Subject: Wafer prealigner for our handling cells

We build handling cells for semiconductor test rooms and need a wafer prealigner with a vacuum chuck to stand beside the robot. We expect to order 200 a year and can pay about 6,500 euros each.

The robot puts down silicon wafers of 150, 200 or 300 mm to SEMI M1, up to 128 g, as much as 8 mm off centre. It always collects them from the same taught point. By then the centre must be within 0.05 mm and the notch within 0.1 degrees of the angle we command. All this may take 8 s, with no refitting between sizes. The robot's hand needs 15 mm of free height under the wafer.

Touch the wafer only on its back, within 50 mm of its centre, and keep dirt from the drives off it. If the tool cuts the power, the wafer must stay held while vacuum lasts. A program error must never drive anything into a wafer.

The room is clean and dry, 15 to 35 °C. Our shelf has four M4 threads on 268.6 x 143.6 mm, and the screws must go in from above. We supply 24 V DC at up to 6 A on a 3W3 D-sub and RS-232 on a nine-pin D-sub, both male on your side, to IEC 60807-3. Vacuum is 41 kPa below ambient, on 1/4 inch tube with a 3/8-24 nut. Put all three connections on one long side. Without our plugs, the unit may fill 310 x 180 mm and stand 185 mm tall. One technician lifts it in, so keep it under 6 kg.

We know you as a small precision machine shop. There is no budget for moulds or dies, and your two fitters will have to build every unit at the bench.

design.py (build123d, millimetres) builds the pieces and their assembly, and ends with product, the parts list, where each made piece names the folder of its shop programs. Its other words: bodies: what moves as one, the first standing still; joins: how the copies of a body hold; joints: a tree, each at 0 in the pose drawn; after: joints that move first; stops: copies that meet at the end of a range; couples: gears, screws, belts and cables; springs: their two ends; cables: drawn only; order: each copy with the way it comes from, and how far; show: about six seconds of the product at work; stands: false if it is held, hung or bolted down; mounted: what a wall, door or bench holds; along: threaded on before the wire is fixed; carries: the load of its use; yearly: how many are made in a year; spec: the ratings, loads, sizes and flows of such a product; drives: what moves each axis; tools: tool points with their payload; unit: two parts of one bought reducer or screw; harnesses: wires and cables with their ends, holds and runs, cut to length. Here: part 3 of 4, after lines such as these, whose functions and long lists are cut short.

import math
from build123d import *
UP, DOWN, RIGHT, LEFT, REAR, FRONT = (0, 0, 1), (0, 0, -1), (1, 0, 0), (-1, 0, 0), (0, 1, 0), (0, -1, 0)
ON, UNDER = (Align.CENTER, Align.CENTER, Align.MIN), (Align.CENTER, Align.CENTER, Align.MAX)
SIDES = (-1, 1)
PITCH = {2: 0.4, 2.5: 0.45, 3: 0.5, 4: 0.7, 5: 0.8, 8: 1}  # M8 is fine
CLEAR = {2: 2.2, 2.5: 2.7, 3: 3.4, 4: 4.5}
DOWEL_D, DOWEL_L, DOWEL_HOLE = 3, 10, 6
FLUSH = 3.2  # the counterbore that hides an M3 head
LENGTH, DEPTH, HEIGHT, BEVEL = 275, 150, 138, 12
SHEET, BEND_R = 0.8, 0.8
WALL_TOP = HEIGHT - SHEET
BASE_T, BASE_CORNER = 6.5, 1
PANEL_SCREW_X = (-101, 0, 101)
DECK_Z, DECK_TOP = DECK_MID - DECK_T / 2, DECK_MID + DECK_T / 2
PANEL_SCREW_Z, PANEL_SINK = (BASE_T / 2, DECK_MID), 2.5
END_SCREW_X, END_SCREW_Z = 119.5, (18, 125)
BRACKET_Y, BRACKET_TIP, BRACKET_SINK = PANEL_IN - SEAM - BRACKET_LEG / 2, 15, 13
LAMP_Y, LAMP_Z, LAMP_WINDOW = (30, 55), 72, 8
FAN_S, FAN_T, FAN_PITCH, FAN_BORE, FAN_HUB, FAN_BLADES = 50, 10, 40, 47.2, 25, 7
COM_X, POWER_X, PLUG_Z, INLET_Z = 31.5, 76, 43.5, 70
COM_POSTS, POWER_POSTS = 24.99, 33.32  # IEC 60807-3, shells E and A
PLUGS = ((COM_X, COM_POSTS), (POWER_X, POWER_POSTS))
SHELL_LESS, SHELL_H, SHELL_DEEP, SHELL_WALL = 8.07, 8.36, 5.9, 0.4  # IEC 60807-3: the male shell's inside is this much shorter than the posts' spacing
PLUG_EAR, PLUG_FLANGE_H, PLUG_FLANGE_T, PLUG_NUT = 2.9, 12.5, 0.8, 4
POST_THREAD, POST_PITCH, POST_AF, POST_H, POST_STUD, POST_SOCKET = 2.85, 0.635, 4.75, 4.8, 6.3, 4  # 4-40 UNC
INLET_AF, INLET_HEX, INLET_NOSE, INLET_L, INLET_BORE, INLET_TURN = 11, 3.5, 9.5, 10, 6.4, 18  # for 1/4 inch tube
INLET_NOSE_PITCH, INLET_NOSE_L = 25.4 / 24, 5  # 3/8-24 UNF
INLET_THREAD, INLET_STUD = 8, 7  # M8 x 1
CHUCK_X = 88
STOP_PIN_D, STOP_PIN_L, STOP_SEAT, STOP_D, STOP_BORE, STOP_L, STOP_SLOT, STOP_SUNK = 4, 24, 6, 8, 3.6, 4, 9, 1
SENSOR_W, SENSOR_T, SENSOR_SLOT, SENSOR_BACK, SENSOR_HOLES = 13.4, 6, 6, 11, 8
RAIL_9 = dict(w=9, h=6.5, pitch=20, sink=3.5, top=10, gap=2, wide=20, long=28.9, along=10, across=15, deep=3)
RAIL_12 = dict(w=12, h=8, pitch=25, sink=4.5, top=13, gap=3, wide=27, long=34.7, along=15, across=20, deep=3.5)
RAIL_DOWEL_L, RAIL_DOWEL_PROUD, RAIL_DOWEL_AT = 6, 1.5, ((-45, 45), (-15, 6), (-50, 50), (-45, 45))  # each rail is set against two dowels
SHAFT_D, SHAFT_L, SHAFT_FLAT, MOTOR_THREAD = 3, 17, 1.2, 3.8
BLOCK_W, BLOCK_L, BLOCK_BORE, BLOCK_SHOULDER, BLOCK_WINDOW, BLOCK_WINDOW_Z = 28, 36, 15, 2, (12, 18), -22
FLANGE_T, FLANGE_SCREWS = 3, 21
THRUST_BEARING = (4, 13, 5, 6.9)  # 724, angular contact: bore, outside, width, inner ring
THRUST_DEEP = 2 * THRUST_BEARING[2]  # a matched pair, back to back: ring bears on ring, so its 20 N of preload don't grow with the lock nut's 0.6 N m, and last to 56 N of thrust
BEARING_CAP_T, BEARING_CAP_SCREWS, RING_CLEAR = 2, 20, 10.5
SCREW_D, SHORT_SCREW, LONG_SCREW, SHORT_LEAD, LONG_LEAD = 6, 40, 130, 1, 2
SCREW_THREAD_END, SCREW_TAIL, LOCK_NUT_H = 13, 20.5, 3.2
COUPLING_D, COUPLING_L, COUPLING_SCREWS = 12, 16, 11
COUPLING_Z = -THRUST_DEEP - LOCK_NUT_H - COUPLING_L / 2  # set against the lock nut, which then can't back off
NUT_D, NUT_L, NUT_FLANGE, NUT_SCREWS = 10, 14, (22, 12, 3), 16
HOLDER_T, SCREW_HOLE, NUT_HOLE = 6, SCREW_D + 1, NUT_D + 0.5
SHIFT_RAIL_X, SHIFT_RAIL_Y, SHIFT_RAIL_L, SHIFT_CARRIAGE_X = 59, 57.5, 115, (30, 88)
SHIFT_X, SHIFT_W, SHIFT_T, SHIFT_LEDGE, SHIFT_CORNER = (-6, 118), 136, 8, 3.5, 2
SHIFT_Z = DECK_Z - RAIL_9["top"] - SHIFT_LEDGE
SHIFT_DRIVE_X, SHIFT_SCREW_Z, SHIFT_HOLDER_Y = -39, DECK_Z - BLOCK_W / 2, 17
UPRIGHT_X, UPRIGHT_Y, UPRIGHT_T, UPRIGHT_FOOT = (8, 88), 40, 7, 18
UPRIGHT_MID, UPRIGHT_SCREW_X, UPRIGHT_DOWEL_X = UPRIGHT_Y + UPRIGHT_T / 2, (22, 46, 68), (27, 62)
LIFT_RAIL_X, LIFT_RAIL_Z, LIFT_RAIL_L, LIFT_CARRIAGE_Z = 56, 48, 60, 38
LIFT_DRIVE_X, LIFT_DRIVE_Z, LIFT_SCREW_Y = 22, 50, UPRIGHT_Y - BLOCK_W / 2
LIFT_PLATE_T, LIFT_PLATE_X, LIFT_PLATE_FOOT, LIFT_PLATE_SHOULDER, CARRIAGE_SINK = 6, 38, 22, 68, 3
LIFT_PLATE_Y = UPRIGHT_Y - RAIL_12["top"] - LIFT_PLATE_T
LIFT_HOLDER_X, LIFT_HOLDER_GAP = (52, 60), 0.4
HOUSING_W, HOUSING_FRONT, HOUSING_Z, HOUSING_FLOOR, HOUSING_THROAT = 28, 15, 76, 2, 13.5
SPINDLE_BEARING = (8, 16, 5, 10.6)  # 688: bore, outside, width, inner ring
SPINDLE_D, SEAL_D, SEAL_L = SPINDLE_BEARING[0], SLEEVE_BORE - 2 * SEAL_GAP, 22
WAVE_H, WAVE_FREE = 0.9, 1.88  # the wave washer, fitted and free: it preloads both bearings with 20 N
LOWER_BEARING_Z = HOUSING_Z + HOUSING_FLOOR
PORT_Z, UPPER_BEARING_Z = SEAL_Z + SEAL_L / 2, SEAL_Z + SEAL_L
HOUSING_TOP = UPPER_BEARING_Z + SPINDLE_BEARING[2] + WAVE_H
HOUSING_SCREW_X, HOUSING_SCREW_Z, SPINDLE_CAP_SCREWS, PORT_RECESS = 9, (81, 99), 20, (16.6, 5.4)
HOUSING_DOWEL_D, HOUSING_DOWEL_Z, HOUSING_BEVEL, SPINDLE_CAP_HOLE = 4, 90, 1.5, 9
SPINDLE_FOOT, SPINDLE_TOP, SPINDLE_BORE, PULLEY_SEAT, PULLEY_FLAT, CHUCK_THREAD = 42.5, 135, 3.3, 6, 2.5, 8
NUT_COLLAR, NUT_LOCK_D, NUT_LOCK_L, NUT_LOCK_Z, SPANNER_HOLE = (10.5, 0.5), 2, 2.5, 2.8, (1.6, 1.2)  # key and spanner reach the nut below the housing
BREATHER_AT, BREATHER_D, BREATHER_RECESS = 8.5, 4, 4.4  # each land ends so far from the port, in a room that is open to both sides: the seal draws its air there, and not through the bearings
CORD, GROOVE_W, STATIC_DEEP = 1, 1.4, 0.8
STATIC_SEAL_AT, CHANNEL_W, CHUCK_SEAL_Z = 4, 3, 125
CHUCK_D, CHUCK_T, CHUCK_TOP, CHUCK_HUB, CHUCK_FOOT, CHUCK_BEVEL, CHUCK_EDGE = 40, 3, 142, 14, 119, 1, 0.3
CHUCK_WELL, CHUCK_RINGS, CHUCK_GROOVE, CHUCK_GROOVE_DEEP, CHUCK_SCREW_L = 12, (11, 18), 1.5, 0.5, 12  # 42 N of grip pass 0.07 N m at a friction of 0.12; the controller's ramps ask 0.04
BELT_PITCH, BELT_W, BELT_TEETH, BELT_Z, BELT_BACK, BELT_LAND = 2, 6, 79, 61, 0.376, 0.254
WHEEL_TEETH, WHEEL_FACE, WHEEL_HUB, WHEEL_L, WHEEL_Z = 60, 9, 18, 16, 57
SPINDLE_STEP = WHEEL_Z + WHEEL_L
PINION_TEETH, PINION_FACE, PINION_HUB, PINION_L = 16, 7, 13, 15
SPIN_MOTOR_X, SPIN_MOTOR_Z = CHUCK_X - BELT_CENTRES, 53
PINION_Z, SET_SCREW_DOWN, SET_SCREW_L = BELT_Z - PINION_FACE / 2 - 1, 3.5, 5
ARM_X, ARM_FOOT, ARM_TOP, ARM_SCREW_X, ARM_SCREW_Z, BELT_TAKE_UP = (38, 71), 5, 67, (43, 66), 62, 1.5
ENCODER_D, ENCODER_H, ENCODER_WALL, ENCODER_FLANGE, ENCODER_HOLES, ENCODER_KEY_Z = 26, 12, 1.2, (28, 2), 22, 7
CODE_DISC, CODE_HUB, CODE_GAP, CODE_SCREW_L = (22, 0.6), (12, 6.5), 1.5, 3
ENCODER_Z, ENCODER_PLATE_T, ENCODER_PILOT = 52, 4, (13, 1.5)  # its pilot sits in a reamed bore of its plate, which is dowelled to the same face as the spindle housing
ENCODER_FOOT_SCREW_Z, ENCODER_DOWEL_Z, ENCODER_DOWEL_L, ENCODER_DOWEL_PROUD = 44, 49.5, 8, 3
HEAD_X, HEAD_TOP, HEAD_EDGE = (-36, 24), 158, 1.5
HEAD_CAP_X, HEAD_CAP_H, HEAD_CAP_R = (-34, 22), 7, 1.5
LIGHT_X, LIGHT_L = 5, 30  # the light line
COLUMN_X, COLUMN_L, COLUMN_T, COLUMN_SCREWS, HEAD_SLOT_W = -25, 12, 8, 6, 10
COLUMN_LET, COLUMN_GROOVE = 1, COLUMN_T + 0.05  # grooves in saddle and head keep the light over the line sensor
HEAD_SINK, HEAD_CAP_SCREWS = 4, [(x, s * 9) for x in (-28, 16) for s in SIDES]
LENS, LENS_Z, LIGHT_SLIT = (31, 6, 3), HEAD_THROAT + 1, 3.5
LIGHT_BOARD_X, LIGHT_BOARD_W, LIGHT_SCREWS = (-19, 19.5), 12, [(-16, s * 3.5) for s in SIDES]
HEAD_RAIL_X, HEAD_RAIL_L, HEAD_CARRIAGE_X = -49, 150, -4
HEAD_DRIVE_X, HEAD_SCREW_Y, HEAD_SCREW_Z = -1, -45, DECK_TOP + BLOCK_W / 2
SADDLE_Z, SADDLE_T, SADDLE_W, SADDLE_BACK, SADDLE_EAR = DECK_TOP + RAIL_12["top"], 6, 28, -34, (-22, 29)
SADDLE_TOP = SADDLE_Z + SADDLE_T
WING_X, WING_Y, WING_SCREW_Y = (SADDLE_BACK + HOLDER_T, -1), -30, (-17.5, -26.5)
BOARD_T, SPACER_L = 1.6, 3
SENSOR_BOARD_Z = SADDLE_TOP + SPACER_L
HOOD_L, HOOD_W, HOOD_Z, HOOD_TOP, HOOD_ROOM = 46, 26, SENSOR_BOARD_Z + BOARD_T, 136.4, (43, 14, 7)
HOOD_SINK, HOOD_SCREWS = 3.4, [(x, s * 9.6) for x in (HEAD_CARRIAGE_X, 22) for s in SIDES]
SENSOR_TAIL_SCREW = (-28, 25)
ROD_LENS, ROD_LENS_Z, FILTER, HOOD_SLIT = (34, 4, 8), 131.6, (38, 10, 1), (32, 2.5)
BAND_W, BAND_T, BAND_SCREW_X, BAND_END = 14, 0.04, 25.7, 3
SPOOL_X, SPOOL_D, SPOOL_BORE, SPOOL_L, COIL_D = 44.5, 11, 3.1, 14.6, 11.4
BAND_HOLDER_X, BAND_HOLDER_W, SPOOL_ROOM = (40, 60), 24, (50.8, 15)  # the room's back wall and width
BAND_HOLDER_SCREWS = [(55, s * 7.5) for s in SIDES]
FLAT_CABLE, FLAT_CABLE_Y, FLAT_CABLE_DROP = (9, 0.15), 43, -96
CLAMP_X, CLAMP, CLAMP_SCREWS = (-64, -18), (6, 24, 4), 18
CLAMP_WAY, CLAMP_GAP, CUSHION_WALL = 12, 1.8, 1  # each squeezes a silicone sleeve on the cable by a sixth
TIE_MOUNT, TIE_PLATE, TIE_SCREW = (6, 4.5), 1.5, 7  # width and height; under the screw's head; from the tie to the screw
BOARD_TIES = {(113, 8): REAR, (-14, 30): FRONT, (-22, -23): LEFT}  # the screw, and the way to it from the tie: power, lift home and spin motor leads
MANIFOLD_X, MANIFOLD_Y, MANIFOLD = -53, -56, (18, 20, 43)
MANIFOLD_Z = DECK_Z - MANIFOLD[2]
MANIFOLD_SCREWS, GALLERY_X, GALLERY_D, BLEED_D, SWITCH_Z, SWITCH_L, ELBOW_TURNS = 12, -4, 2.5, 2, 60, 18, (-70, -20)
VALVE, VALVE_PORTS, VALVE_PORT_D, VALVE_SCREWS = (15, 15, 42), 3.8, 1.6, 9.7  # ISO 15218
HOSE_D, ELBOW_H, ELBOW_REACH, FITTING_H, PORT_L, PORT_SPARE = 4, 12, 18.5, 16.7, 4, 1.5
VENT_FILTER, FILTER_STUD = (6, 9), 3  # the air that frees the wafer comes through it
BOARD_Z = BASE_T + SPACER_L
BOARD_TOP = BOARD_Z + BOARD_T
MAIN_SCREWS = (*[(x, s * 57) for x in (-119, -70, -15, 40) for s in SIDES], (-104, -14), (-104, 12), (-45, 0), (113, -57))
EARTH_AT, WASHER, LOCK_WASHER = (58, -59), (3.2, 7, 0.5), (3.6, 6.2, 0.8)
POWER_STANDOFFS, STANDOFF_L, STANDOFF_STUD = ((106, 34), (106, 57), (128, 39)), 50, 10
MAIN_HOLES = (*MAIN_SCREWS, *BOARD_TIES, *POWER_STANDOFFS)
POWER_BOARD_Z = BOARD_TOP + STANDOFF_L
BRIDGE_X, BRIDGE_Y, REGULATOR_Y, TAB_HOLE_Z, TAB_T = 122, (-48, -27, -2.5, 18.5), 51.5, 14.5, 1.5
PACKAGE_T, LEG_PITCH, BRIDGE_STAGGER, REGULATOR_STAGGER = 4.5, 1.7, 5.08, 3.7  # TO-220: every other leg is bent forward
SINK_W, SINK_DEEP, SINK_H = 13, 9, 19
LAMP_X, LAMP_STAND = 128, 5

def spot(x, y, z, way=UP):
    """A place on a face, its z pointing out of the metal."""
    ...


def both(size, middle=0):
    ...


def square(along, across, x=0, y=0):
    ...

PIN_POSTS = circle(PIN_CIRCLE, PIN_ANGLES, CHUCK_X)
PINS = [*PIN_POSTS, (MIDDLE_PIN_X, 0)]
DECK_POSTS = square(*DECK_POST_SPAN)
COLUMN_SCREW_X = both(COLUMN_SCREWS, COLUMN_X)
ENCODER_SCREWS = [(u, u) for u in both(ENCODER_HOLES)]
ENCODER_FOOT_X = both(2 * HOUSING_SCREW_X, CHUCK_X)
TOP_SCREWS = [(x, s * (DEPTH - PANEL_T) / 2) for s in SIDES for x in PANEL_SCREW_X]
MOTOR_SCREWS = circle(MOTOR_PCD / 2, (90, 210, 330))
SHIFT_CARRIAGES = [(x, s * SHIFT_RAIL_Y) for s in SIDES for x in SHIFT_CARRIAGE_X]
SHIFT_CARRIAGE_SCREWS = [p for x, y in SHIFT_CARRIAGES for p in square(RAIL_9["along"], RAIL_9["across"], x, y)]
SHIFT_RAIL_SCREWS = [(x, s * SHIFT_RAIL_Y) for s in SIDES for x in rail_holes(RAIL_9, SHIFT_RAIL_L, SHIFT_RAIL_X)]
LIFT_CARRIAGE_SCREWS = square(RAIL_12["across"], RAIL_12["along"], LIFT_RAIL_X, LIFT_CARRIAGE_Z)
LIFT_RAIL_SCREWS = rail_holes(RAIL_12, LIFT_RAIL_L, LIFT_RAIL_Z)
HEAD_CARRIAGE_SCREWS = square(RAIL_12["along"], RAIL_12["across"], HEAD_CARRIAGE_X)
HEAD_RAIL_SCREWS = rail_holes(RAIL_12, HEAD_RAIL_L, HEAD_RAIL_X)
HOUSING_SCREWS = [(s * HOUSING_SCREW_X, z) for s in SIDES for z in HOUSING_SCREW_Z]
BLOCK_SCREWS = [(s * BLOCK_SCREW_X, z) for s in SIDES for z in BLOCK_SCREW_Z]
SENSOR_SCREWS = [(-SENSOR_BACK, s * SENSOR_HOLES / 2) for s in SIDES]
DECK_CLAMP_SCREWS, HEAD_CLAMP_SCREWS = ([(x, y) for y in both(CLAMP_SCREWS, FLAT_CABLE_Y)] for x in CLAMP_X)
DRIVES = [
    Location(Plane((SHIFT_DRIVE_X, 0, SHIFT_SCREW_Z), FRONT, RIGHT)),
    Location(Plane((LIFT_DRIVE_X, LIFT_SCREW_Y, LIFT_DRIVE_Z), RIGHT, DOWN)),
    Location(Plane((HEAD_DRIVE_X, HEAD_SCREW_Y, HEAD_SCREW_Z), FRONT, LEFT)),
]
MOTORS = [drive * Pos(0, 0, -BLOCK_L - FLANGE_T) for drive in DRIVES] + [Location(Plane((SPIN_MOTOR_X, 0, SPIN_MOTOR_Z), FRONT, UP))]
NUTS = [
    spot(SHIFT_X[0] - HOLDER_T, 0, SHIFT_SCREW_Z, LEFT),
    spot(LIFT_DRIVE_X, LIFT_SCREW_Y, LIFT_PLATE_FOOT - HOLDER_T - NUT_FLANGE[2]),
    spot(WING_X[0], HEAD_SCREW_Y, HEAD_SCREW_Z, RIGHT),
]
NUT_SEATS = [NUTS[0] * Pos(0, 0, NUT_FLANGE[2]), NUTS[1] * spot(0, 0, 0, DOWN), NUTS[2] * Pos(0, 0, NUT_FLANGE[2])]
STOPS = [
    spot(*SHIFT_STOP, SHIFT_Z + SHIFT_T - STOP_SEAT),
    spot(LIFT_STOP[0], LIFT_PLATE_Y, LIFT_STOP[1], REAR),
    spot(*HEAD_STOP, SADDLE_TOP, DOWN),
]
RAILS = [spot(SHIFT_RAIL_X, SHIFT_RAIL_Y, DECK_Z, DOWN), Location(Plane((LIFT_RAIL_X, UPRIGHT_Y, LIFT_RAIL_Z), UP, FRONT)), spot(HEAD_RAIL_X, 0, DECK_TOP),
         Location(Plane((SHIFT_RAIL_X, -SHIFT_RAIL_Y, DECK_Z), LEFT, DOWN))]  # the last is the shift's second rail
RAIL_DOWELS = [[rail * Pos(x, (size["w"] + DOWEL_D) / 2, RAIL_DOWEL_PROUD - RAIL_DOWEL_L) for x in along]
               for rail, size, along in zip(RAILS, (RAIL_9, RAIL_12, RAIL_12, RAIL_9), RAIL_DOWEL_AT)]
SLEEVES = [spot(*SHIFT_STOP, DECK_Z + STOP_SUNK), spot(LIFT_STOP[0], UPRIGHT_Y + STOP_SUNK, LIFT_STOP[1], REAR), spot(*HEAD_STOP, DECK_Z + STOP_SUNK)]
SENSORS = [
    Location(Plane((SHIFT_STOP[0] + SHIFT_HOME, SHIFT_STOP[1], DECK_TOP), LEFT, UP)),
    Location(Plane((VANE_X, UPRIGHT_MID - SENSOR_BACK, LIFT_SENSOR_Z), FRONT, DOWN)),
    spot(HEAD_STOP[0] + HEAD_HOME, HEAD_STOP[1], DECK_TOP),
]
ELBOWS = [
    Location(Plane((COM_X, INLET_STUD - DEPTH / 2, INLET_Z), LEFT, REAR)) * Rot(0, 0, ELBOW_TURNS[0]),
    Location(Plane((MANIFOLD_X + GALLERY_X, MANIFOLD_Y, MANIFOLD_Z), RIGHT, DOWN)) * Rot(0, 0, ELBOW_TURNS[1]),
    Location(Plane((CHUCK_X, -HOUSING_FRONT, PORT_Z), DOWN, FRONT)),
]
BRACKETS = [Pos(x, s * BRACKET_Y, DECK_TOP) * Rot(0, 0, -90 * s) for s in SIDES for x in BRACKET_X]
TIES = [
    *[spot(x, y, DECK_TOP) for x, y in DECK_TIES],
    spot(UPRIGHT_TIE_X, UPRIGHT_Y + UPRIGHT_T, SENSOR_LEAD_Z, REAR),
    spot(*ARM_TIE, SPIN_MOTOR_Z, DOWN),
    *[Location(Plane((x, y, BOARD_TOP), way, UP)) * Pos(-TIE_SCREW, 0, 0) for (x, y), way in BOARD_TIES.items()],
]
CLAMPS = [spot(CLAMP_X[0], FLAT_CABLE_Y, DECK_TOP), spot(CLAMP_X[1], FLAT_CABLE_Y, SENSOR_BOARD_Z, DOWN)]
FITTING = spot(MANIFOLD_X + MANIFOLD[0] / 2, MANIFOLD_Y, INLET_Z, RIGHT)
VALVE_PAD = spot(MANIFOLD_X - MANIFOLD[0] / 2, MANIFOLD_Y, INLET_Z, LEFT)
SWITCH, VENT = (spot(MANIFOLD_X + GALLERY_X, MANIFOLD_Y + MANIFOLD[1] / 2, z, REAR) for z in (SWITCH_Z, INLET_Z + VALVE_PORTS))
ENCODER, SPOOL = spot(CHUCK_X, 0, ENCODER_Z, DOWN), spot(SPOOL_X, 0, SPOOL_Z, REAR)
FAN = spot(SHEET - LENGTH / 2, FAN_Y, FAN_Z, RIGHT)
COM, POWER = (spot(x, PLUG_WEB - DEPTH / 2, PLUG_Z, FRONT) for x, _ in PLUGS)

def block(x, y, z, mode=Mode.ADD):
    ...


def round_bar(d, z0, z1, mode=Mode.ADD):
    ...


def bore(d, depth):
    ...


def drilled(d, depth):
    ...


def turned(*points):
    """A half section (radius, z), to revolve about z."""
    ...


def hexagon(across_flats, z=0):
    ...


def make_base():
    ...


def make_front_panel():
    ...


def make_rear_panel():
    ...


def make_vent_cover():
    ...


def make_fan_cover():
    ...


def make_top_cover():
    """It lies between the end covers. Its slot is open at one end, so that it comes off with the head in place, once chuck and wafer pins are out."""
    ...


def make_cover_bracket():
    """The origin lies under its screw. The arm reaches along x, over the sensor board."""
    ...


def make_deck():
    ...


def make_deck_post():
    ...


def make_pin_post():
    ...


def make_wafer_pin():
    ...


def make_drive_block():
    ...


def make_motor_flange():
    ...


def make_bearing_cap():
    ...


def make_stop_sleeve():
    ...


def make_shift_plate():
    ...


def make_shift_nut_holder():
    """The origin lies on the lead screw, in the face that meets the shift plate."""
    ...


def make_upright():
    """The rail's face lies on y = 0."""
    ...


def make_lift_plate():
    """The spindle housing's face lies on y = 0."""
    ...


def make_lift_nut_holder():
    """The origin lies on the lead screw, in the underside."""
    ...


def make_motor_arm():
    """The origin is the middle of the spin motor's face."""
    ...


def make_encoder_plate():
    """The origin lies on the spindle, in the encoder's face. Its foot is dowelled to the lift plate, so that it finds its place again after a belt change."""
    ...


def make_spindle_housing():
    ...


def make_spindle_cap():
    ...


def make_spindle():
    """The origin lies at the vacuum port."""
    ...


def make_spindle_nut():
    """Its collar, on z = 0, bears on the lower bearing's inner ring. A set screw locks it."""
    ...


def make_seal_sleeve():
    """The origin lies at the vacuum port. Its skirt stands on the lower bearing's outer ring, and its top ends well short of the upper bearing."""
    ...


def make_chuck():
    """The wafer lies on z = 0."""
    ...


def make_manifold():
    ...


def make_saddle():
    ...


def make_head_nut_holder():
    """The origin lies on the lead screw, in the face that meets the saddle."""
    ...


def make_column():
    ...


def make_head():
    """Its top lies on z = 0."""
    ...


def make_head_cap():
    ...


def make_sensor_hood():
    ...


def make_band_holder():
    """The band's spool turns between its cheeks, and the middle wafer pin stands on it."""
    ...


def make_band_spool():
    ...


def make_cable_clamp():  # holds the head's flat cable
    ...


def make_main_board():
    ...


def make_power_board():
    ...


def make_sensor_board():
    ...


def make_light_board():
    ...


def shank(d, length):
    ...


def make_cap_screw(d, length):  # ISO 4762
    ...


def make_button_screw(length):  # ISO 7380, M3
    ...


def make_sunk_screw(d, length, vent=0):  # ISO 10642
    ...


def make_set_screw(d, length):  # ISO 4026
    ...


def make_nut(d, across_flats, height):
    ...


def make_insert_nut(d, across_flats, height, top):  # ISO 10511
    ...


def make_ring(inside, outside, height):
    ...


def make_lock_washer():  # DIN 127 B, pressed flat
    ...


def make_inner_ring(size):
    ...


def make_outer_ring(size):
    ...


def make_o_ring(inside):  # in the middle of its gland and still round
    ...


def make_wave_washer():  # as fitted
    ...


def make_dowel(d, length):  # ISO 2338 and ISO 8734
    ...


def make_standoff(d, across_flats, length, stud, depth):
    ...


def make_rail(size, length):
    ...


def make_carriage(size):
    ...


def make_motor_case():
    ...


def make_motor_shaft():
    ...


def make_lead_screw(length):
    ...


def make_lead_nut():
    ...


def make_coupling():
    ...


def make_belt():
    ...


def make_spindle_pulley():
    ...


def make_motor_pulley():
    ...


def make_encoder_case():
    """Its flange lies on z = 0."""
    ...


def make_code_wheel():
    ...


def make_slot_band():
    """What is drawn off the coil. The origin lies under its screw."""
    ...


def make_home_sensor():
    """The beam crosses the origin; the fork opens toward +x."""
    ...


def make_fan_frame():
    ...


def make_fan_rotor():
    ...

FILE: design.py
def d_shape(posts, grow):
    """The D of a D-sub shell: its flanks lean 10 degrees."""
    wide, high = (posts - SHELL_LESS) / 2 + 0.5 + grow, SHELL_H / 2 + grow
    narrow = wide - 2 * high * math.tan(math.radians(10))
    with BuildSketch() as outline:
        Polygon((-narrow, -high), (narrow, -high), (wide, high), (-wide, high), align=None)
        fillet(outline.vertices(), 2.6 + grow)
    return outline.sketch


COM_PINS = [((k - 2) * 2.77, 1.42) for k in range(5)] + [((k - 1.5) * 2.77, -1.42) for k in range(4)], 1, 8  # IEC 60807-3: places, diameter, length behind the flange
POWER_PINS = [(k * 6.86, 0) for k in (-1, 0, 1)], 3.6, 12  # 3W3


def make_plug_shell(posts):
    with BuildPart() as shell:
        with BuildSketch():
            RectangleRounded(posts + 2 * PLUG_EAR, PLUG_FLANGE_H, 1)
        extrude(amount=-PLUG_FLANGE_T)
        for depth in (SHELL_DEEP, -PLUG_NUT):
            extrude(d_shape(posts, SHELL_WALL), amount=depth)
            extrude(d_shape(posts, 0), amount=depth, mode=Mode.SUBTRACT)
        with Locations(*[(x, 0) for x in both(posts)]):  # clinched nuts
            round_bar(4.8, -PLUG_NUT, 0)
            bore(POST_THREAD, PLUG_NUT)
    return shell.part


def make_plug_insert(posts, pins):
    with BuildPart() as insert:
        extrude(d_shape(posts, 0), amount=-PLUG_NUT)
        with Locations(*pins[0]):
            bore(pins[1], PLUG_NUT)
            bore(1.4 * pins[1], 1)
    return insert.part


def make_plug_pin(pins):
    _, d, tail = pins
    with BuildPart() as pin:
        round_bar(d, -tail, SHELL_DEEP - 0.6)
        fillet(pin.edges().group_by(Axis.Z)[-1], 0.35 * d)
        round_bar(1.3 * d, -1, -0.2)
        round_bar(0.7 * d, -tail, 3 - tail, Mode.SUBTRACT)  # solder cup
    return pin.part


def make_vacuum_inlet():
    flat, nose = INLET_AF / 2, INLET_NOSE / 2
    with BuildPart() as inlet:
        extrude(hexagon(INLET_AF), amount=INLET_HEX)
        revolve(turned((0, 0), (flat + 1, 0), (flat + 1, INLET_HEX - 0.7), (flat - 0.2, INLET_HEX), (0, INLET_HEX)), Axis.Z, mode=Mode.INTERSECT)
        revolve(turned((0, -INLET_STUD), (INLET_THREAD / 2, -INLET_STUD), (INLET_THREAD / 2, INLET_HEX + 1), (nose, INLET_L - INLET_NOSE_L), (nose, INLET_L - 0.6), (nose - 0.6, INLET_L), (0, INLET_L)), Axis.Z)
        with Locations((0, 0, INLET_L)):
            drilled(INLET_BORE, 7)
            bore(3, INLET_L + INLET_STUD)
        with Locations(spot(0, 0, -INLET_STUD, DOWN)):
            bore(5, PORT_L + PORT_SPARE)
    return inlet.part


def hose_socket(mouth):
    round_bar(6, mouth - 3, mouth)
    round_bar(8, mouth - 1.1, mouth)  # release collar
    round_bar(HOSE_D + 0.2, mouth - 13, mouth, Mode.SUBTRACT)


def make_elbow():
    with BuildPart() as elbow:
        extrude(hexagon(8), amount=4)
        revolve(turned(*shank(5, PORT_L), (2.5, 4), (5.25, 4), (5.25, ELBOW_H + 5.2), (0, ELBOW_H + 5.2)), Axis.Z)
        with Locations(spot(0, 0, ELBOW_H, RIGHT)):
            round_bar(9.8, 0, ELBOW_REACH - 2.2)
            hose_socket(ELBOW_REACH)
            round_bar(3, -1.5, ELBOW_REACH, Mode.SUBTRACT)
        round_bar(GALLERY_D, -PORT_L, ELBOW_H, Mode.SUBTRACT)
    return elbow.part


def make_straight_fitting():
    with BuildPart() as fitting:
        extrude(hexagon(10), amount=4)
        revolve(turned(*shank(5, PORT_L), (2.5, 0), (4.9, 0), (4.9, FITTING_H - 2.2), (0, FITTING_H - 2.2)), Axis.Z)
        hose_socket(FITTING_H)
        round_bar(GALLERY_D, -PORT_L, FITTING_H, Mode.SUBTRACT)
    return fitting.part


def make_valve():
    with BuildPart() as valve:
        block(both(VALVE[0]), (-8, 9), (0, VALVE[1]))
        block(both(VALVE[0] - 0.6), (9, VALVE[2] - 8), (0.5, VALVE[1] + 1.5))  # coil
        with Locations(*[(x, 0, VALVE[1]) for x in both(VALVE_SCREWS)]):
            bore(3.2, VALVE[1])
        with Locations(*[spot(0, k * VALVE_PORTS, 0, DOWN) for k in (-1, 0, 1)]):
            bore(VALVE_PORT_D, 4)
    return valve.part


def make_vacuum_switch():
    with BuildPart() as switch:
        extrude(hexagon(12), amount=5)
        revolve(turned(*shank(5, PORT_L), (2.5, 0), (5.5, 0), (5.5, SWITCH_L - 1), (2.5, SWITCH_L), (0, SWITCH_L)), Axis.Z)
        round_bar(1.5, -PORT_L, 2, Mode.SUBTRACT)
    return switch.part


def make_vent_filter():
    across, tall = VENT_FILTER
    with BuildPart() as vent:
        extrude(hexagon(across), amount=3)
        revolve(turned(*shank(3, FILTER_STUD), (1.5, 3), (across / 2 - 0.3, 3), (across / 2 - 1, tall), (0, tall)), Axis.Z)
        round_bar(1.6, -FILTER_STUD, tall - 1.5, Mode.SUBTRACT)
    return vent.part


def make_cylinder_lens():
    with BuildPart() as lens:
        with BuildSketch(Plane.YZ):
            with BuildLine():
                Polyline((-LENS[1] / 2, 1.2), (-LENS[1] / 2, 0), (LENS[1] / 2, 0), (LENS[1] / 2, 1.2))
                ThreePointArc((LENS[1] / 2, 1.2), (0, LENS[2]), (-LENS[1] / 2, 1.2))
            make_face()
        extrude(amount=LENS[0] / 2, both=True)
    return lens.part


def make_glass(size):
    with BuildPart() as glass:
        Box(*size, align=ON)
    return glass.part


def make_power_tab(width):
    """A power package stands on z = 0, the back of its tab on x = 0."""
    with BuildPart() as tab:
        block((0, TAB_T), both(width), (1, TAB_HOLE_Z + 3))
        with Locations(spot(TAB_T, 0, TAB_HOLE_Z, RIGHT)):
            bore(3.8, TAB_T)
    return tab.part


def make_power_body(width, legs, stagger):
    with BuildPart() as body:
        block((TAB_T, PACKAGE_T), both(width), (1.5, 10))
        with Locations(*[(0, s * width / 2, 0) for s in SIDES]):
            block((TAB_T, PACKAGE_T), both(0.2 * width), (4, 10), Mode.SUBTRACT)
        with GridLocations(1, LEG_PITCH, 1, legs):
            block(both(0.4, PACKAGE_T - 0.2), both(0.9), (0.8, 1.5))
        with GridLocations(1, 2 * LEG_PITCH, 1, legs // 2):
            block(both(0.4, PACKAGE_T - 0.2), both(0.9), (0, 0.8))
        with GridLocations(1, 2 * LEG_PITCH, 1, legs // 2 + 1):
            block((PACKAGE_T, PACKAGE_T + stagger), both(0.9), (0.8, 1.2))
            block(both(0.4, PACKAGE_T + stagger), both(0.9), (0, 1.2))
    return body.part


def make_heat_sink():
    with BuildPart() as sink:
        block((-SINK_DEEP, 0), both(SINK_W), (0, SINK_H))
        block((-SINK_DEEP, -TAB_T), both(SINK_W - 2 * TAB_T), (0, SINK_H), Mode.SUBTRACT)
        with Locations(spot(0, 0, TAB_HOLE_Z, RIGHT)):
            bore(CLEAR[3], TAB_T)
    return sink.part


def make_tie_mount():
    width, height = TIE_MOUNT
    with BuildPart() as mount:
        block((-3.5, TIE_SCREW + width / 2), both(width), (0, TIE_PLATE))
        block(both(7), both(width), (0, height))
        block(both(3.5), both(width), (TIE_PLATE, height - TIE_PLATE), Mode.SUBTRACT)
        with Locations((TIE_SCREW, 0, height)):
            bore(CLEAR[3], height)
    return mount.part


def make_cable_sleeve():
    """Flat on the cable, before the clamp squeezes it."""
    with BuildPart() as sleeve:
        with BuildSketch(Plane.YZ):
            SlotOverall(*[size + 2 * CUSHION_WALL for size in FLAT_CABLE])
            Rectangle(*FLAT_CABLE, mode=Mode.SUBTRACT)
        extrude(amount=CLAMP[0] / 2, both=True)
    return sleeve.part


def make_lamp():
    with BuildPart() as lamp:
        round_bar(5, 0, LAMP_STAND + 8)
        fillet(lamp.edges().group_by(Axis.Z)[-1], 2.4)
        round_bar(5.8, 0, LAMP_STAND + 1)
    return lamp.part


if __name__ == "__main__":
    m2 = {n: make_cap_screw(2, n) for n in (4, 5)}
    m25 = {n: make_cap_screw(2.5, n) for n in (6, 8, 10, 20)}
    m3 = {n: make_cap_screw(3, n) for n in (6, 8, 10, 12, 16, 20, 30)}
    button = {n: make_button_screw(n) for n in (6, 12, 16)}
    sunk = {n: make_sunk_screw(2, n) for n in (6, 12)}
    set_screw, nut, lock_nut, washer = make_set_screw(3, SET_SCREW_L), make_nut(3, 5.5, 2.4), make_nut(4, 7, LOCK_NUT_H), make_ring(*WASHER)
    spacer, small_spacer, standoff = make_ring(3.2, 6, SPACER_L), make_ring(2.7, 5, SPACER_L), make_standoff(3, 5.5, STANDOFF_L, STANDOFF_STUD, 6)
    stop_pin, upright_dowel, housing_dowel = make_dowel(STOP_PIN_D, STOP_PIN_L), make_dowel(DOWEL_D, DOWEL_L), make_dowel(HOUSING_DOWEL_D, DOWEL_L)
    encoder_dowel = make_dowel(DOWEL_D, ENCODER_DOWEL_L)
    jack_post = make_standoff(POST_THREAD, POST_AF, POST_H, POST_STUD, POST_SOCKET)
    drive_block, motor_flange, bearing_cap, stop_sleeve = make_drive_block(), make_motor_flange(), make_bearing_cap(), make_stop_sleeve()
    motor_case, motor_shaft, short_screw, lead_nut, coupling = make_motor_case(), make_motor_shaft(), make_lead_screw(SHORT_SCREW), make_lead_nut(), make_coupling()
    thrust_inner, thrust_outer = make_inner_ring(THRUST_BEARING), make_outer_ring(THRUST_BEARING)
    spindle_inner, spindle_outer = make_inner_ring(SPINDLE_BEARING), make_outer_ring(SPINDLE_BEARING)
    static_seal, deck_post = make_o_ring(SPINDLE_BEARING[1] - STATIC_DEEP - CORD), make_deck_post()
    shift_rail, shift_carriage, carriage, rail_dowel = make_rail(RAIL_9, SHIFT_RAIL_L), make_carriage(RAIL_9), make_carriage(RAIL_12), make_dowel(DOWEL_D, RAIL_DOWEL_L)
    home_sensor, pin_post, wafer_pin, elbow, tie_mount = make_home_sensor(), make_pin_post(), make_wafer_pin(), make_elbow(), make_tie_mount()
    cable_clamp, cable_sleeve, cover_bracket = make_cable_clamp(), make_cable_sleeve(), make_cover_bracket()
    clamp_nut, fan_nut = make_insert_nut(2.5, 5, 2, 2.75), make_insert_nut(3, 5.5, 2.4, 4)
    com_pin, power_pin, bridge_tab, bridge_body, lamp = make_plug_pin(COM_PINS), make_plug_pin(POWER_PINS), make_power_tab(20), make_power_body(20, 11, BRIDGE_STAGGER), make_lamp()

    turn = Rot(0, 0, 180)
    lift_face = LIFT_PLATE_Y + LIFT_PLATE_T

    thrust_seats = [drive * Pos(0, 0, -z) for drive in DRIVES for z in (THRUST_BEARING[2], THRUST_DEEP)]
    spindle_seats = [Pos(CHUCK_X, 0, z) for z in (LOWER_BEARING_Z, UPPER_BEARING_Z)]
    regulator = Pos(BRIDGE_X, REGULATOR_Y, BOARD_TOP)

    assembly = Compound(children=[
        Pos(0, 0, 0) * make_base(),  # Base-1
        Pos(0, -DEPTH / 2, 0) * make_front_panel(),  # Front panel-1
        Pos(0, DEPTH / 2, 0) * turn * make_rear_panel(),  # Rear panel-1
        Pos(0, 0, DECK_Z) * make_deck(),  # Deck-1
        *[Pos(x, y, BASE_T) * deck_post for x, y in DECK_POSTS],  # Deck post
        *[spot(x, y, z, way) * m3[12] for z, way in ((FLUSH, DOWN), (DECK_TOP, UP)) for x, y in DECK_POSTS],  # Post screw
        *[spot(x, s * (DEPTH / 2 - PANEL_SINK), z, (0, s, 0)) * m25[10] for s in SIDES for z in PANEL_SCREW_Z for x in PANEL_SCREW_X],  # Panel screw
        Pos(LENGTH / 2, 0, 0) * make_vent_cover(),  # Vent cover-1
        Pos(-LENGTH / 2, 0, 0) * turn * make_fan_cover(),  # Fan cover-1
        Pos(0, 0, WALL_TOP) * make_top_cover(),  # Top cover-1
        *[spot(end * END_SCREW_X, s * DEPTH / 2, z, (0, s, 0)) * button[6] for s in SIDES for end in SIDES for z in END_SCREW_Z],  # End screw
        *[Pos(x, y, HEIGHT) * button[6] for x, y in TOP_SCREWS],  # Top screw
        *[place * cover_bracket for place in BRACKETS],  # Cover bracket
        *[place * Pos(0, 0, WALL_TOP - DECK_TOP - BRACKET_SINK) * m3[30] for place in BRACKETS],  # Bracket screw
        FAN * make_fan_frame(),  # Fan frame-1
        FAN * make_fan_rotor(),  # Fan rotor-1
        *[FAN * spot(x, y, -SHEET, DOWN) * button[16] for x, y in square(FAN_PITCH, FAN_PITCH)],  # Fan screw
        *[FAN * Pos(x, y, FAN_T) * fan_nut for x, y in square(FAN_PITCH, FAN_PITCH)],  # Fan nut
        *[Pos(x, y, DECK_TOP) * Rot(0, 0, 30) * pin_post for x, y in PIN_POSTS],  # Pin post
        *[Pos(x, y, WALL_TOP) * wafer_pin for x, y in PINS],  # Wafer pin

        COM * make_plug_shell(COM_POSTS),  # Serial plug shell-1
        COM * make_plug_insert(COM_POSTS, COM_PINS),  # Serial plug insert-1
        *[COM * Pos(x, y, 0) * com_pin for x, y in COM_PINS[0]],  # Serial plug pin
        POWER * make_plug_shell(POWER_POSTS),  # Power plug shell-1
        POWER * make_plug_insert(POWER_POSTS, POWER_PINS),  # Power plug insert-1
        *[POWER * Pos(x, y, 0) * power_pin for x, y in POWER_PINS[0]],  # Power plug pin
        *[spot(u, -DEPTH / 2, PLUG_Z, FRONT) * jack_post for x, posts in PLUGS for u in both(posts, x)],  # Jack post
        spot(COM_X, -DEPTH / 2, INLET_Z, FRONT) * Rot(0, 0, INLET_TURN) * make_vacuum_inlet(),  # Vacuum inlet-1
        *[place * elbow for place in ELBOWS],  # Elbow
        FITTING * make_straight_fitting(),  # Straight fitting-1
        Pos(MANIFOLD_X, MANIFOLD_Y, MANIFOLD_Z) * make_manifold(),  # Manifold-1
        *[Pos(MANIFOLD_X, y, DECK_TOP) * m3[12] for y in both(MANIFOLD_SCREWS, MANIFOLD_Y)],  # Manifold screw
        VALVE_PAD * make_valve(),  # Vacuum valve-1
        *[VALVE_PAD * Pos(x, 0, VALVE[1]) * m3[20] for x in both(VALVE_SCREWS)],  # Valve screw
        SWITCH * make_vacuum_switch(),  # Vacuum switch-1
        VENT * make_vent_filter(),  # Vent filter-1

        *[drive * drive_block for drive in DRIVES],  # Drive block
        *[drive * spot(x, BLOCK_W / 2 - FLUSH, z, REAR) * m3[30] for drive in DRIVES for x, z in BLOCK_SCREWS],  # Block screw
        *[motor * motor_flange for motor in MOTORS[:3]],  # Motor flange
        *[motor * spot(x, y, 0, DOWN) * m25[8] for motor in MOTORS[:3] for x, y in square(FLANGE_SCREWS, FLANGE_SCREWS)],  # Flange screw
        *[motor * motor_case for motor in MOTORS],  # Motor case
        *[motor * motor_shaft for motor in MOTORS],  # Motor shaft
        *[motor * Pos(x, y, FLANGE_T) * sunk[6] for motor in MOTORS for x, y in MOTOR_SCREWS],  # Motor screw
        *[drive * Pos(0, 0, COUPLING_Z) * coupling for drive in DRIVES],  # Coupling
        *[drive * spot(0, SHAFT_FLAT + SET_SCREW_L, z, REAR) * set_screw for drive in DRIVES for z in both(COUPLING_SCREWS, COUPLING_Z)],  # Coupling set screw
        *[seat * thrust_inner for seat in thrust_seats],  # Screw bearing inner
        *[seat * thrust_outer for seat in thrust_seats],  # Screw bearing outer
        *[drive * spot(0, 0, -THRUST_DEEP, DOWN) * lock_nut for drive in DRIVES],  # Lock nut
        *[drive * bearing_cap for drive in DRIVES],  # Bearing cap
        *[drive * Pos(0, y, BEARING_CAP_T) * m25[6] for drive in DRIVES for y in both(BEARING_CAP_SCREWS)],  # Bearing cap screw
        *[drive * short_screw for drive in DRIVES[:2]],  # Short lead screw
        *[place * lead_nut for place in NUTS[:2]],  # Short lead nut
        DRIVES[2] * make_lead_screw(LONG_SCREW),  # Long lead screw-1
        NUTS[2] * lead_nut,  # Long lead nut-1
        *[seat * Pos(x, 0, 0) * m25[8] for seat in NUT_SEATS for x in both(NUT_SCREWS)],  # Nut screw
        *[place * stop_pin for place in STOPS],  # Stop pin
        *[place * stop_sleeve for place in SLEEVES],  # Stop sleeve
        *[place * home_sensor for place in SENSORS],  # Home sensor
        *[place * Pos(x, y, SENSOR_T) * m25[10] for place in SENSORS for x, y in SENSOR_SCREWS],  # Sensor screw

        *[place * rail_dowel for pair in RAIL_DOWELS for place in pair],  # Rail dowel
        *[spot(SHIFT_RAIL_X, s * SHIFT_RAIL_Y, DECK_Z, DOWN) * shift_rail for s in SIDES],  # Shift rail
        *[spot(x, y, DECK_Z - RAIL_9["h"] + RAIL_9["sink"], DOWN) * m3[8] for x, y in SHIFT_RAIL_SCREWS],  # Shift rail screw
        *[spot(x, y, DECK_Z, DOWN) * shift_carriage for x, y in SHIFT_CARRIAGES],  # Shift carriage
        Pos(0, 0, SHIFT_Z) * make_shift_plate(),  # Shift plate-1
        *[spot(x, y, SHIFT_Z, DOWN) * m3[6] for x, y in SHIFT_CARRIAGE_SCREWS],  # Shift plate screw
        Pos(SHIFT_X[0], 0, SHIFT_SCREW_Z) * make_shift_nut_holder(),  # Shift nut holder-1
        *[spot(SHIFT_X[0] - HOLDER_T, s * SHIFT_HOLDER_Y, SHIFT_Z + SHIFT_T / 2, LEFT) * m3[12] for s in SIDES],  # Holder screw
        Pos(0, UPRIGHT_Y, 0) * make_upright(),  # Upright-1
        *[Pos(x, UPRIGHT_MID, SHIFT_Z - DOWEL_L / 2) * upright_dowel for x in UPRIGHT_DOWEL_X],  # Upright dowel
        *[Pos(x, UPRIGHT_MID, SHIFT_Z + SHIFT_T) * m3[16] for x in UPRIGHT_SCREW_X],  # Upright screw

        RAILS[1] * make_rail(RAIL_12, LIFT_RAIL_L),  # Lift rail-1
        *[spot(LIFT_RAIL_X, UPRIGHT_Y - RAIL_12["h"] + RAIL_12["sink"], z, FRONT) * m3[8] for z in LIFT_RAIL_SCREWS],  # Lift rail screw
        Location(Plane((LIFT_RAIL_X, UPRIGHT_Y, LIFT_CARRIAGE_Z), UP, FRONT)) * carriage,  # Lift carriage-1
        Pos(0, LIFT_PLATE_Y, 0) * make_lift_plate(),  # Lift plate-1
        *[spot(x, LIFT_PLATE_Y + CARRIAGE_SINK, z, FRONT) * m3[6] for x, z in LIFT_CARRIAGE_SCREWS],  # Lift plate screw
        Pos(LIFT_DRIVE_X, LIFT_SCREW_Y, LIFT_PLATE_FOOT - HOLDER_T) * make_lift_nut_holder(),  # Lift nut holder-1
        *[spot(x, LIFT_PLATE_Y + LIFT_PLATE_T / 2, LIFT_PLATE_FOOT - HOLDER_T, DOWN) * m3[12] for x in LIFT_HOLDER_X],  # Holder screw
        Pos(SPIN_MOTOR_X, 0, SPIN_MOTOR_Z) * make_motor_arm(),  # Motor arm-1
        *[spot(x, lift_face, ARM_SCREW_Z, REAR) * washer for x in ARM_SCREW_X],  # Arm washer
        *[spot(x, lift_face + WASHER[2], ARM_SCREW_Z, REAR) * m3[12] for x in ARM_SCREW_X],  # Arm screw
        Pos(SPIN_MOTOR_X, 0, PINION_Z) * make_motor_pulley(),  # Motor pulley-1
        spot(SPIN_MOTOR_X + SHAFT_FLAT + SET_SCREW_L, 0, PINION_Z + PINION_L - SET_SCREW_DOWN, RIGHT) * set_screw,  # Pulley set screw-1
        Pos(CHUCK_X, 0, WHEEL_Z) * make_spindle_pulley(),  # Spindle pulley-1
        spot(CHUCK_X + PULLEY_FLAT + SET_SCREW_L, 0, SPINDLE_STEP - SET_SCREW_DOWN, RIGHT) * set_screw,  # Pulley set screw-2
        Pos(CHUCK_X, 0, BELT_Z - BELT_W / 2) * turn * make_belt(),  # Belt-1
        Pos(CHUCK_X, 0, ENCODER_Z) * make_encoder_plate(),  # Encoder plate-1
        *[spot(x, LIFT_PLATE_Y - ENCODER_DOWEL_PROUD, ENCODER_DOWEL_Z, REAR) * encoder_dowel for x in ENCODER_FOOT_X],  # Encoder dowel
        *[spot(x, LIFT_PLATE_Y - ENCODER_PLATE_T, ENCODER_FOOT_SCREW_Z, FRONT) * m3[10] for x in ENCODER_FOOT_X],  # Encoder plate screw
        ENCODER * make_encoder_case(),  # Encoder case-1
        ENCODER * make_code_wheel(),  # Code wheel-1
        *[ENCODER * Pos(x, y, ENCODER_FLANGE[1]) * m25[6] for x, y in ENCODER_SCREWS],  # Encoder screw
        ENCODER * spot(PULLEY_FLAT + CODE_SCREW_L, 0, ENCODER_KEY_Z, RIGHT) * make_set_screw(3, CODE_SCREW_L),  # Encoder set screw-1

        Pos(CHUCK_X, 0, HOUSING_Z) * make_spindle_housing(),  # Spindle housing-1
        *[spot(CHUCK_X + s * HOUSING_SCREW_X, LIFT_PLATE_Y - DOWEL_L / 2, HOUSING_DOWEL_Z, REAR) * housing_dowel for s in SIDES],  # Housing dowel
        *[spot(CHUCK_X + x, lift_face - CARRIAGE_SINK, z, REAR) * m3[10] for x, z in HOUSING_SCREWS],  # Housing screw
        Pos(CHUCK_X, 0, PORT_Z) * make_spindle(),  # Spindle-1
        *[seat * spindle_inner for seat in spindle_seats],  # Spindle bearing inner
        *[seat * spindle_outer for seat in spindle_seats],  # Spindle bearing outer
        spot(CHUCK_X, 0, LOWER_BEARING_Z, DOWN) * make_spindle_nut(),  # Spindle nut-1
        spot(CHUCK_X + SPINDLE_D / 2 + NUT_LOCK_L, 0, LOWER_BEARING_Z - NUT_LOCK_Z, RIGHT) * make_set_screw(NUT_LOCK_D, NUT_LOCK_L),  # Locking set screw-1
        Pos(CHUCK_X, 0, PORT_Z) * make_seal_sleeve(),  # Seal sleeve-1
        *[Pos(CHUCK_X, 0, PORT_Z + s * STATIC_SEAL_AT) * static_seal for s in SIDES],  # Sleeve seal
        spot(CHUCK_X, CARRIAGE_SINK - HOUSING_FRONT, PORT_Z - BREATHER_AT, FRONT) * m3[6],  # Sleeve screw-1
        Pos(CHUCK_X, 0, HOUSING_TOP - WAVE_H) * make_wave_washer(),  # Wave washer-1
        Pos(CHUCK_X, 0, HOUSING_TOP) * make_spindle_cap(),  # Spindle cap-1
        *[Pos(x, y, HOUSING_TOP + BEARING_CAP_T) * m25[6] for x, y in square(SPINDLE_CAP_SCREWS, SPINDLE_CAP_SCREWS, CHUCK_X)],  # Spindle cap screw
        Pos(CHUCK_X, 0, CHUCK_SEAL_Z) * make_o_ring(SPINDLE_D - STATIC_DEEP - CORD),  # Chuck seal-1
        Pos(CHUCK_X, 0, CHUCK_TOP) * make_chuck(),  # Chuck-1
        Pos(CHUCK_X, 0, CHUCK_TOP - CHUCK_GROOVE_DEEP) * make_sunk_screw(4, CHUCK_SCREW_L, 1.6),  # Chuck screw-1

        RAILS[2] * make_rail(RAIL_12, HEAD_RAIL_L),  # Head rail-1
        *[Pos(x, 0, DECK_TOP + RAIL_12["h"] - RAIL_12["sink"]) * m3[8] for x in HEAD_RAIL_SCREWS],  # Head rail screw
        Pos(HEAD_CARRIAGE_X, 0, DECK_TOP) * carriage,  # Head carriage-1
        Pos(0, 0, SADDLE_Z) * make_saddle(),  # Saddle-1
        *[Pos(x, y, SADDLE_TOP - CARRIAGE_SINK) * m3[6] for x, y in HEAD_CARRIAGE_SCREWS],  # Saddle screw
        Pos(WING_X[0], HEAD_SCREW_Y, HEAD_SCREW_Z) * make_head_nut_holder(),  # Head nut holder-1
        *[spot(SADDLE_BACK + FLUSH, y, SADDLE_Z + SADDLE_T / 2, LEFT) * m3[8] for y in WING_SCREW_Y],  # Head holder screw
        Pos(COLUMN_X, 0, SADDLE_TOP - COLUMN_LET) * make_column(),  # Column-1
        *[spot(x, 0, SADDLE_Z + CARRIAGE_SINK, DOWN) * m25[8] for x in COLUMN_SCREW_X],  # Column screw
        *[Pos(x, y, SADDLE_TOP) * small_spacer for x, y in (*HOOD_SCREWS, SENSOR_TAIL_SCREW)],  # Sensor board spacer
        Pos(0, 0, SENSOR_BOARD_Z) * make_sensor_board(),  # Sensor board-1
        Pos(*SENSOR_TAIL_SCREW, HOOD_Z) * m25[10],  # Sensor board screw-1
        Pos(LIGHT_X, 0, HOOD_Z) * make_sensor_hood(),  # Sensor hood-1
        *[Pos(x, y, HOOD_TOP - HOOD_SINK) * m25[20] for x, y in HOOD_SCREWS],  # Hood screw
        Pos(LIGHT_X, 0, HOOD_Z + HOOD_ROOM[2] - FILTER[2]) * make_glass(FILTER),  # Filter glass-1
        Pos(LIGHT_X, 0, ROD_LENS_Z) * make_glass(ROD_LENS),  # Rod lens array-1
        Pos(0, 0, DECK_TOP) * make_band_holder(),  # Band holder-1
        *[Pos(x, y, WALL_TOP - BRACKET_SINK) * m3[30] for x, y in BAND_HOLDER_SCREWS],  # Band holder screw
        SPOOL * Pos(0, 0, -BAND_HOLDER_W / 2) * make_dowel(DOWEL_D, BAND_HOLDER_W),  # Spool pin-1
        SPOOL * make_band_spool(),  # Band spool-1
        SPOOL * Pos(0, 0, -BAND_W / 2) * make_ring(SPOOL_D, COIL_D, BAND_W),  # Band coil-1
        Pos(BAND_SCREW_X, 0, HOOD_TOP) * make_slot_band(),  # Slot band-1
        Pos(BAND_SCREW_X, 0, HOOD_TOP + BAND_T) * m2[4],  # Band screw-1
        Pos(0, 0, HEAD_TOP) * make_head(),  # Head-1
        *[Pos(x, 0, HEAD_TOP - HEAD_SINK) * m25[20] for x in COLUMN_SCREW_X],  # Head screw
        Pos(LIGHT_X, 0, LENS_Z) * make_cylinder_lens(),  # Cylinder lens-1
        Pos(0, 0, HEAD_TOP) * make_light_board(),  # Light board-1
        *[Pos(x, y, HEAD_TOP + BOARD_T) * m2[5] for x, y in LIGHT_SCREWS],  # Light board screw
        Pos(0, 0, HEAD_TOP) * make_head_cap(),  # Head cap-1
        *[Pos(x, y, HEAD_TOP + HEAD_CAP_H) * sunk[12] for x, y in HEAD_CAP_SCREWS],  # Head cap screw
        *[place * cable_clamp for place in CLAMPS],  # Cable clamp
        *[place * Pos(0, 0, CLAMP_GAP / 2) * cable_sleeve for place in CLAMPS],  # Cable sleeve
        *[place * Pos(0, y, CLAMP[2]) * m25[10] for place in CLAMPS for y in both(CLAMP_SCREWS)],  # Clamp screw
        *[Pos(x, y, HOOD_Z) * clamp_nut for x, y in HEAD_CLAMP_SCREWS],  # Clamp nut

        *[place * tie_mount for place in TIES],  # Tie mount
        *[place * Pos(TIE_SCREW, 0, TIE_PLATE) * button[6] for place in TIES[:-len(BOARD_TIES)]],  # Tie mount screw
        *[Pos(x, y, BOARD_TOP + TIE_PLATE) * button[12] for x, y in BOARD_TIES],  # Board tie screw
        Pos(*EARTH_AT, BASE_T) * washer,  # Earth washer-1
        Pos(*EARTH_AT, BASE_T + WASHER[2]) * make_lock_washer(),  # Earth lock washer-1
        Pos(*EARTH_AT, BASE_T + WASHER[2] + LOCK_WASHER[2]) * m3[6],  # Earth screw-1
        *[Pos(x, y, BASE_T) * spacer for x, y in MAIN_HOLES],  # Board spacer
        Pos(0, 0, BOARD_Z) * make_main_board(),  # Main board-1
        *[Pos(x, y, BOARD_TOP) * m3[10] for x, y in MAIN_SCREWS],  # Board screw
        *[Pos(BRIDGE_X, y, BOARD_TOP) * bridge_tab for y in BRIDGE_Y],  # Bridge tab
        *[Pos(BRIDGE_X, y, BOARD_TOP) * bridge_body for y in BRIDGE_Y],  # Bridge body
        regulator * make_power_tab(10),  # Regulator tab-1
        regulator * make_power_body(10, 5, REGULATOR_STAGGER),  # Regulator body-1
        regulator * make_heat_sink(),  # Heat sink-1
        regulator * spot(TAB_T, 0, TAB_HOLE_Z, RIGHT) * button[6],  # Sink screw-1
        regulator * spot(-TAB_T, 0, TAB_HOLE_Z, LEFT) * nut,  # Sink nut-1
        *[Pos(x, y, BOARD_TOP) * standoff for x, y in POWER_STANDOFFS],  # Standoff
        Pos(0, 0, POWER_BOARD_Z) * make_power_board(),  # Power board-1
        *[Pos(x, y, POWER_BOARD_Z + BOARD_T) * m3[6] for x, y in POWER_STANDOFFS],  # Power board screw
        *[Pos(LAMP_X, y, POWER_BOARD_Z + BOARD_T) * lamp for y in LAMP_Y],  # Status lamp
    ])

# The product

ALUMINIUM, STAINLESS, FREE_STAINLESS, PEEK = "aluminium 6061-T6", "stainless steel 304", "stainless steel 303", "PEEK ESD"
PLATED, ANODISED, BRUSHED = "nickel", "aluminium", "brushed stainless steel"
MOTOR_TORQUE, MOTOR_PEAK = 0.015, 0.024  # N m at 0.8 and 1.3 A
SCREW_EFFICIENCY, BELT_EFFICIENCY = {SHORT_LEAD: 0.27, LONG_LEAD: 0.42}, 0.95


def copies(name, last, first=1):
    return [f"{name}-{k}" for k in range(first, last + 1)]


def share(name, each, k):
    """The copies that belong to the k-th of several like units."""
    return copies(name, each * k, each * (k - 1) + 1)


def one(*names, k=1):
    return [f"{name}-{k}" for name in names]


def thread(d, start, way, length, male=False, pitch=None):
    return {"male": male, "d": d, "pitch": pitch or PITCH[d], "from": list(start), "to": [a + length * b for a, b in zip(start, way)]}


def made(material, finish, *names, **more):
    return {name: {"folder": name.lower().replace(" ", "_"), "material": material, "finish": finish, **more} for name in names}


def standard(size, *names):
    return {name: {"bought": size, "material": STAINLESS, "finish": BRUSHED} for name in names}


def unit(name, bought, material, finish, grams, *threads, **more):
    return {name: {"bought": bought, "material": material, "finish": finish, "grams": grams, **({"threads": list(threads)} if threads else {}), **more}}


def guide(axis, size, length, grams_a_mm, grams):
    bought = f"profile rail and carriage miniature {size['w']}, standard, {length} long"
    holes = [thread(3, (x, y, size["top"]), DOWN, size["deep"]) for x, y in square(size["along"], size["across"])]
    return {**unit(f"{axis} rail", bought, "bearing steel", "ground steel", round(grams_a_mm * length)), **unit(f"{axis} carriage", bought, "bearing steel", "ground steel", grams, *holes)}


def lead_set(kind, length, lead):
    bought = f"lead screw and anti-backlash nut {SCREW_D} x {lead}, thread {length} long, ends machined"
    threads = thread(SCREW_D, (0, 0, 0), UP, length, True, lead), thread(4, (0, 0, -SCREW_THREAD_END), UP, SCREW_THREAD_END - THRUST_DEEP + 1, True)
    return {**unit(f"{kind} lead screw", bought, FREE_STAINLESS, "bright steel", round(0.2 * length + 2), *threads),
            **unit(f"{kind} lead nut", bought, "acetal (POM)", "black plastic", 2, thread(SCREW_D, (0, 0, 0), UP, NUT_L, False, lead))}


def put(what, way=None, travel=60, **more):
    return {"put": what if isinstance(what, list) else [what], **({"from": list(way), "travel": travel} if way else {}), **more}


def group(name, *steps):
    return {"group": name, "steps": list(steps)}


LEAD_SCREWS, LEAD_NUTS = ([f"Short lead {part}-1", f"Short lead {part}-2", f"Long lead {part}-1"] for part in ("screw", "nut"))
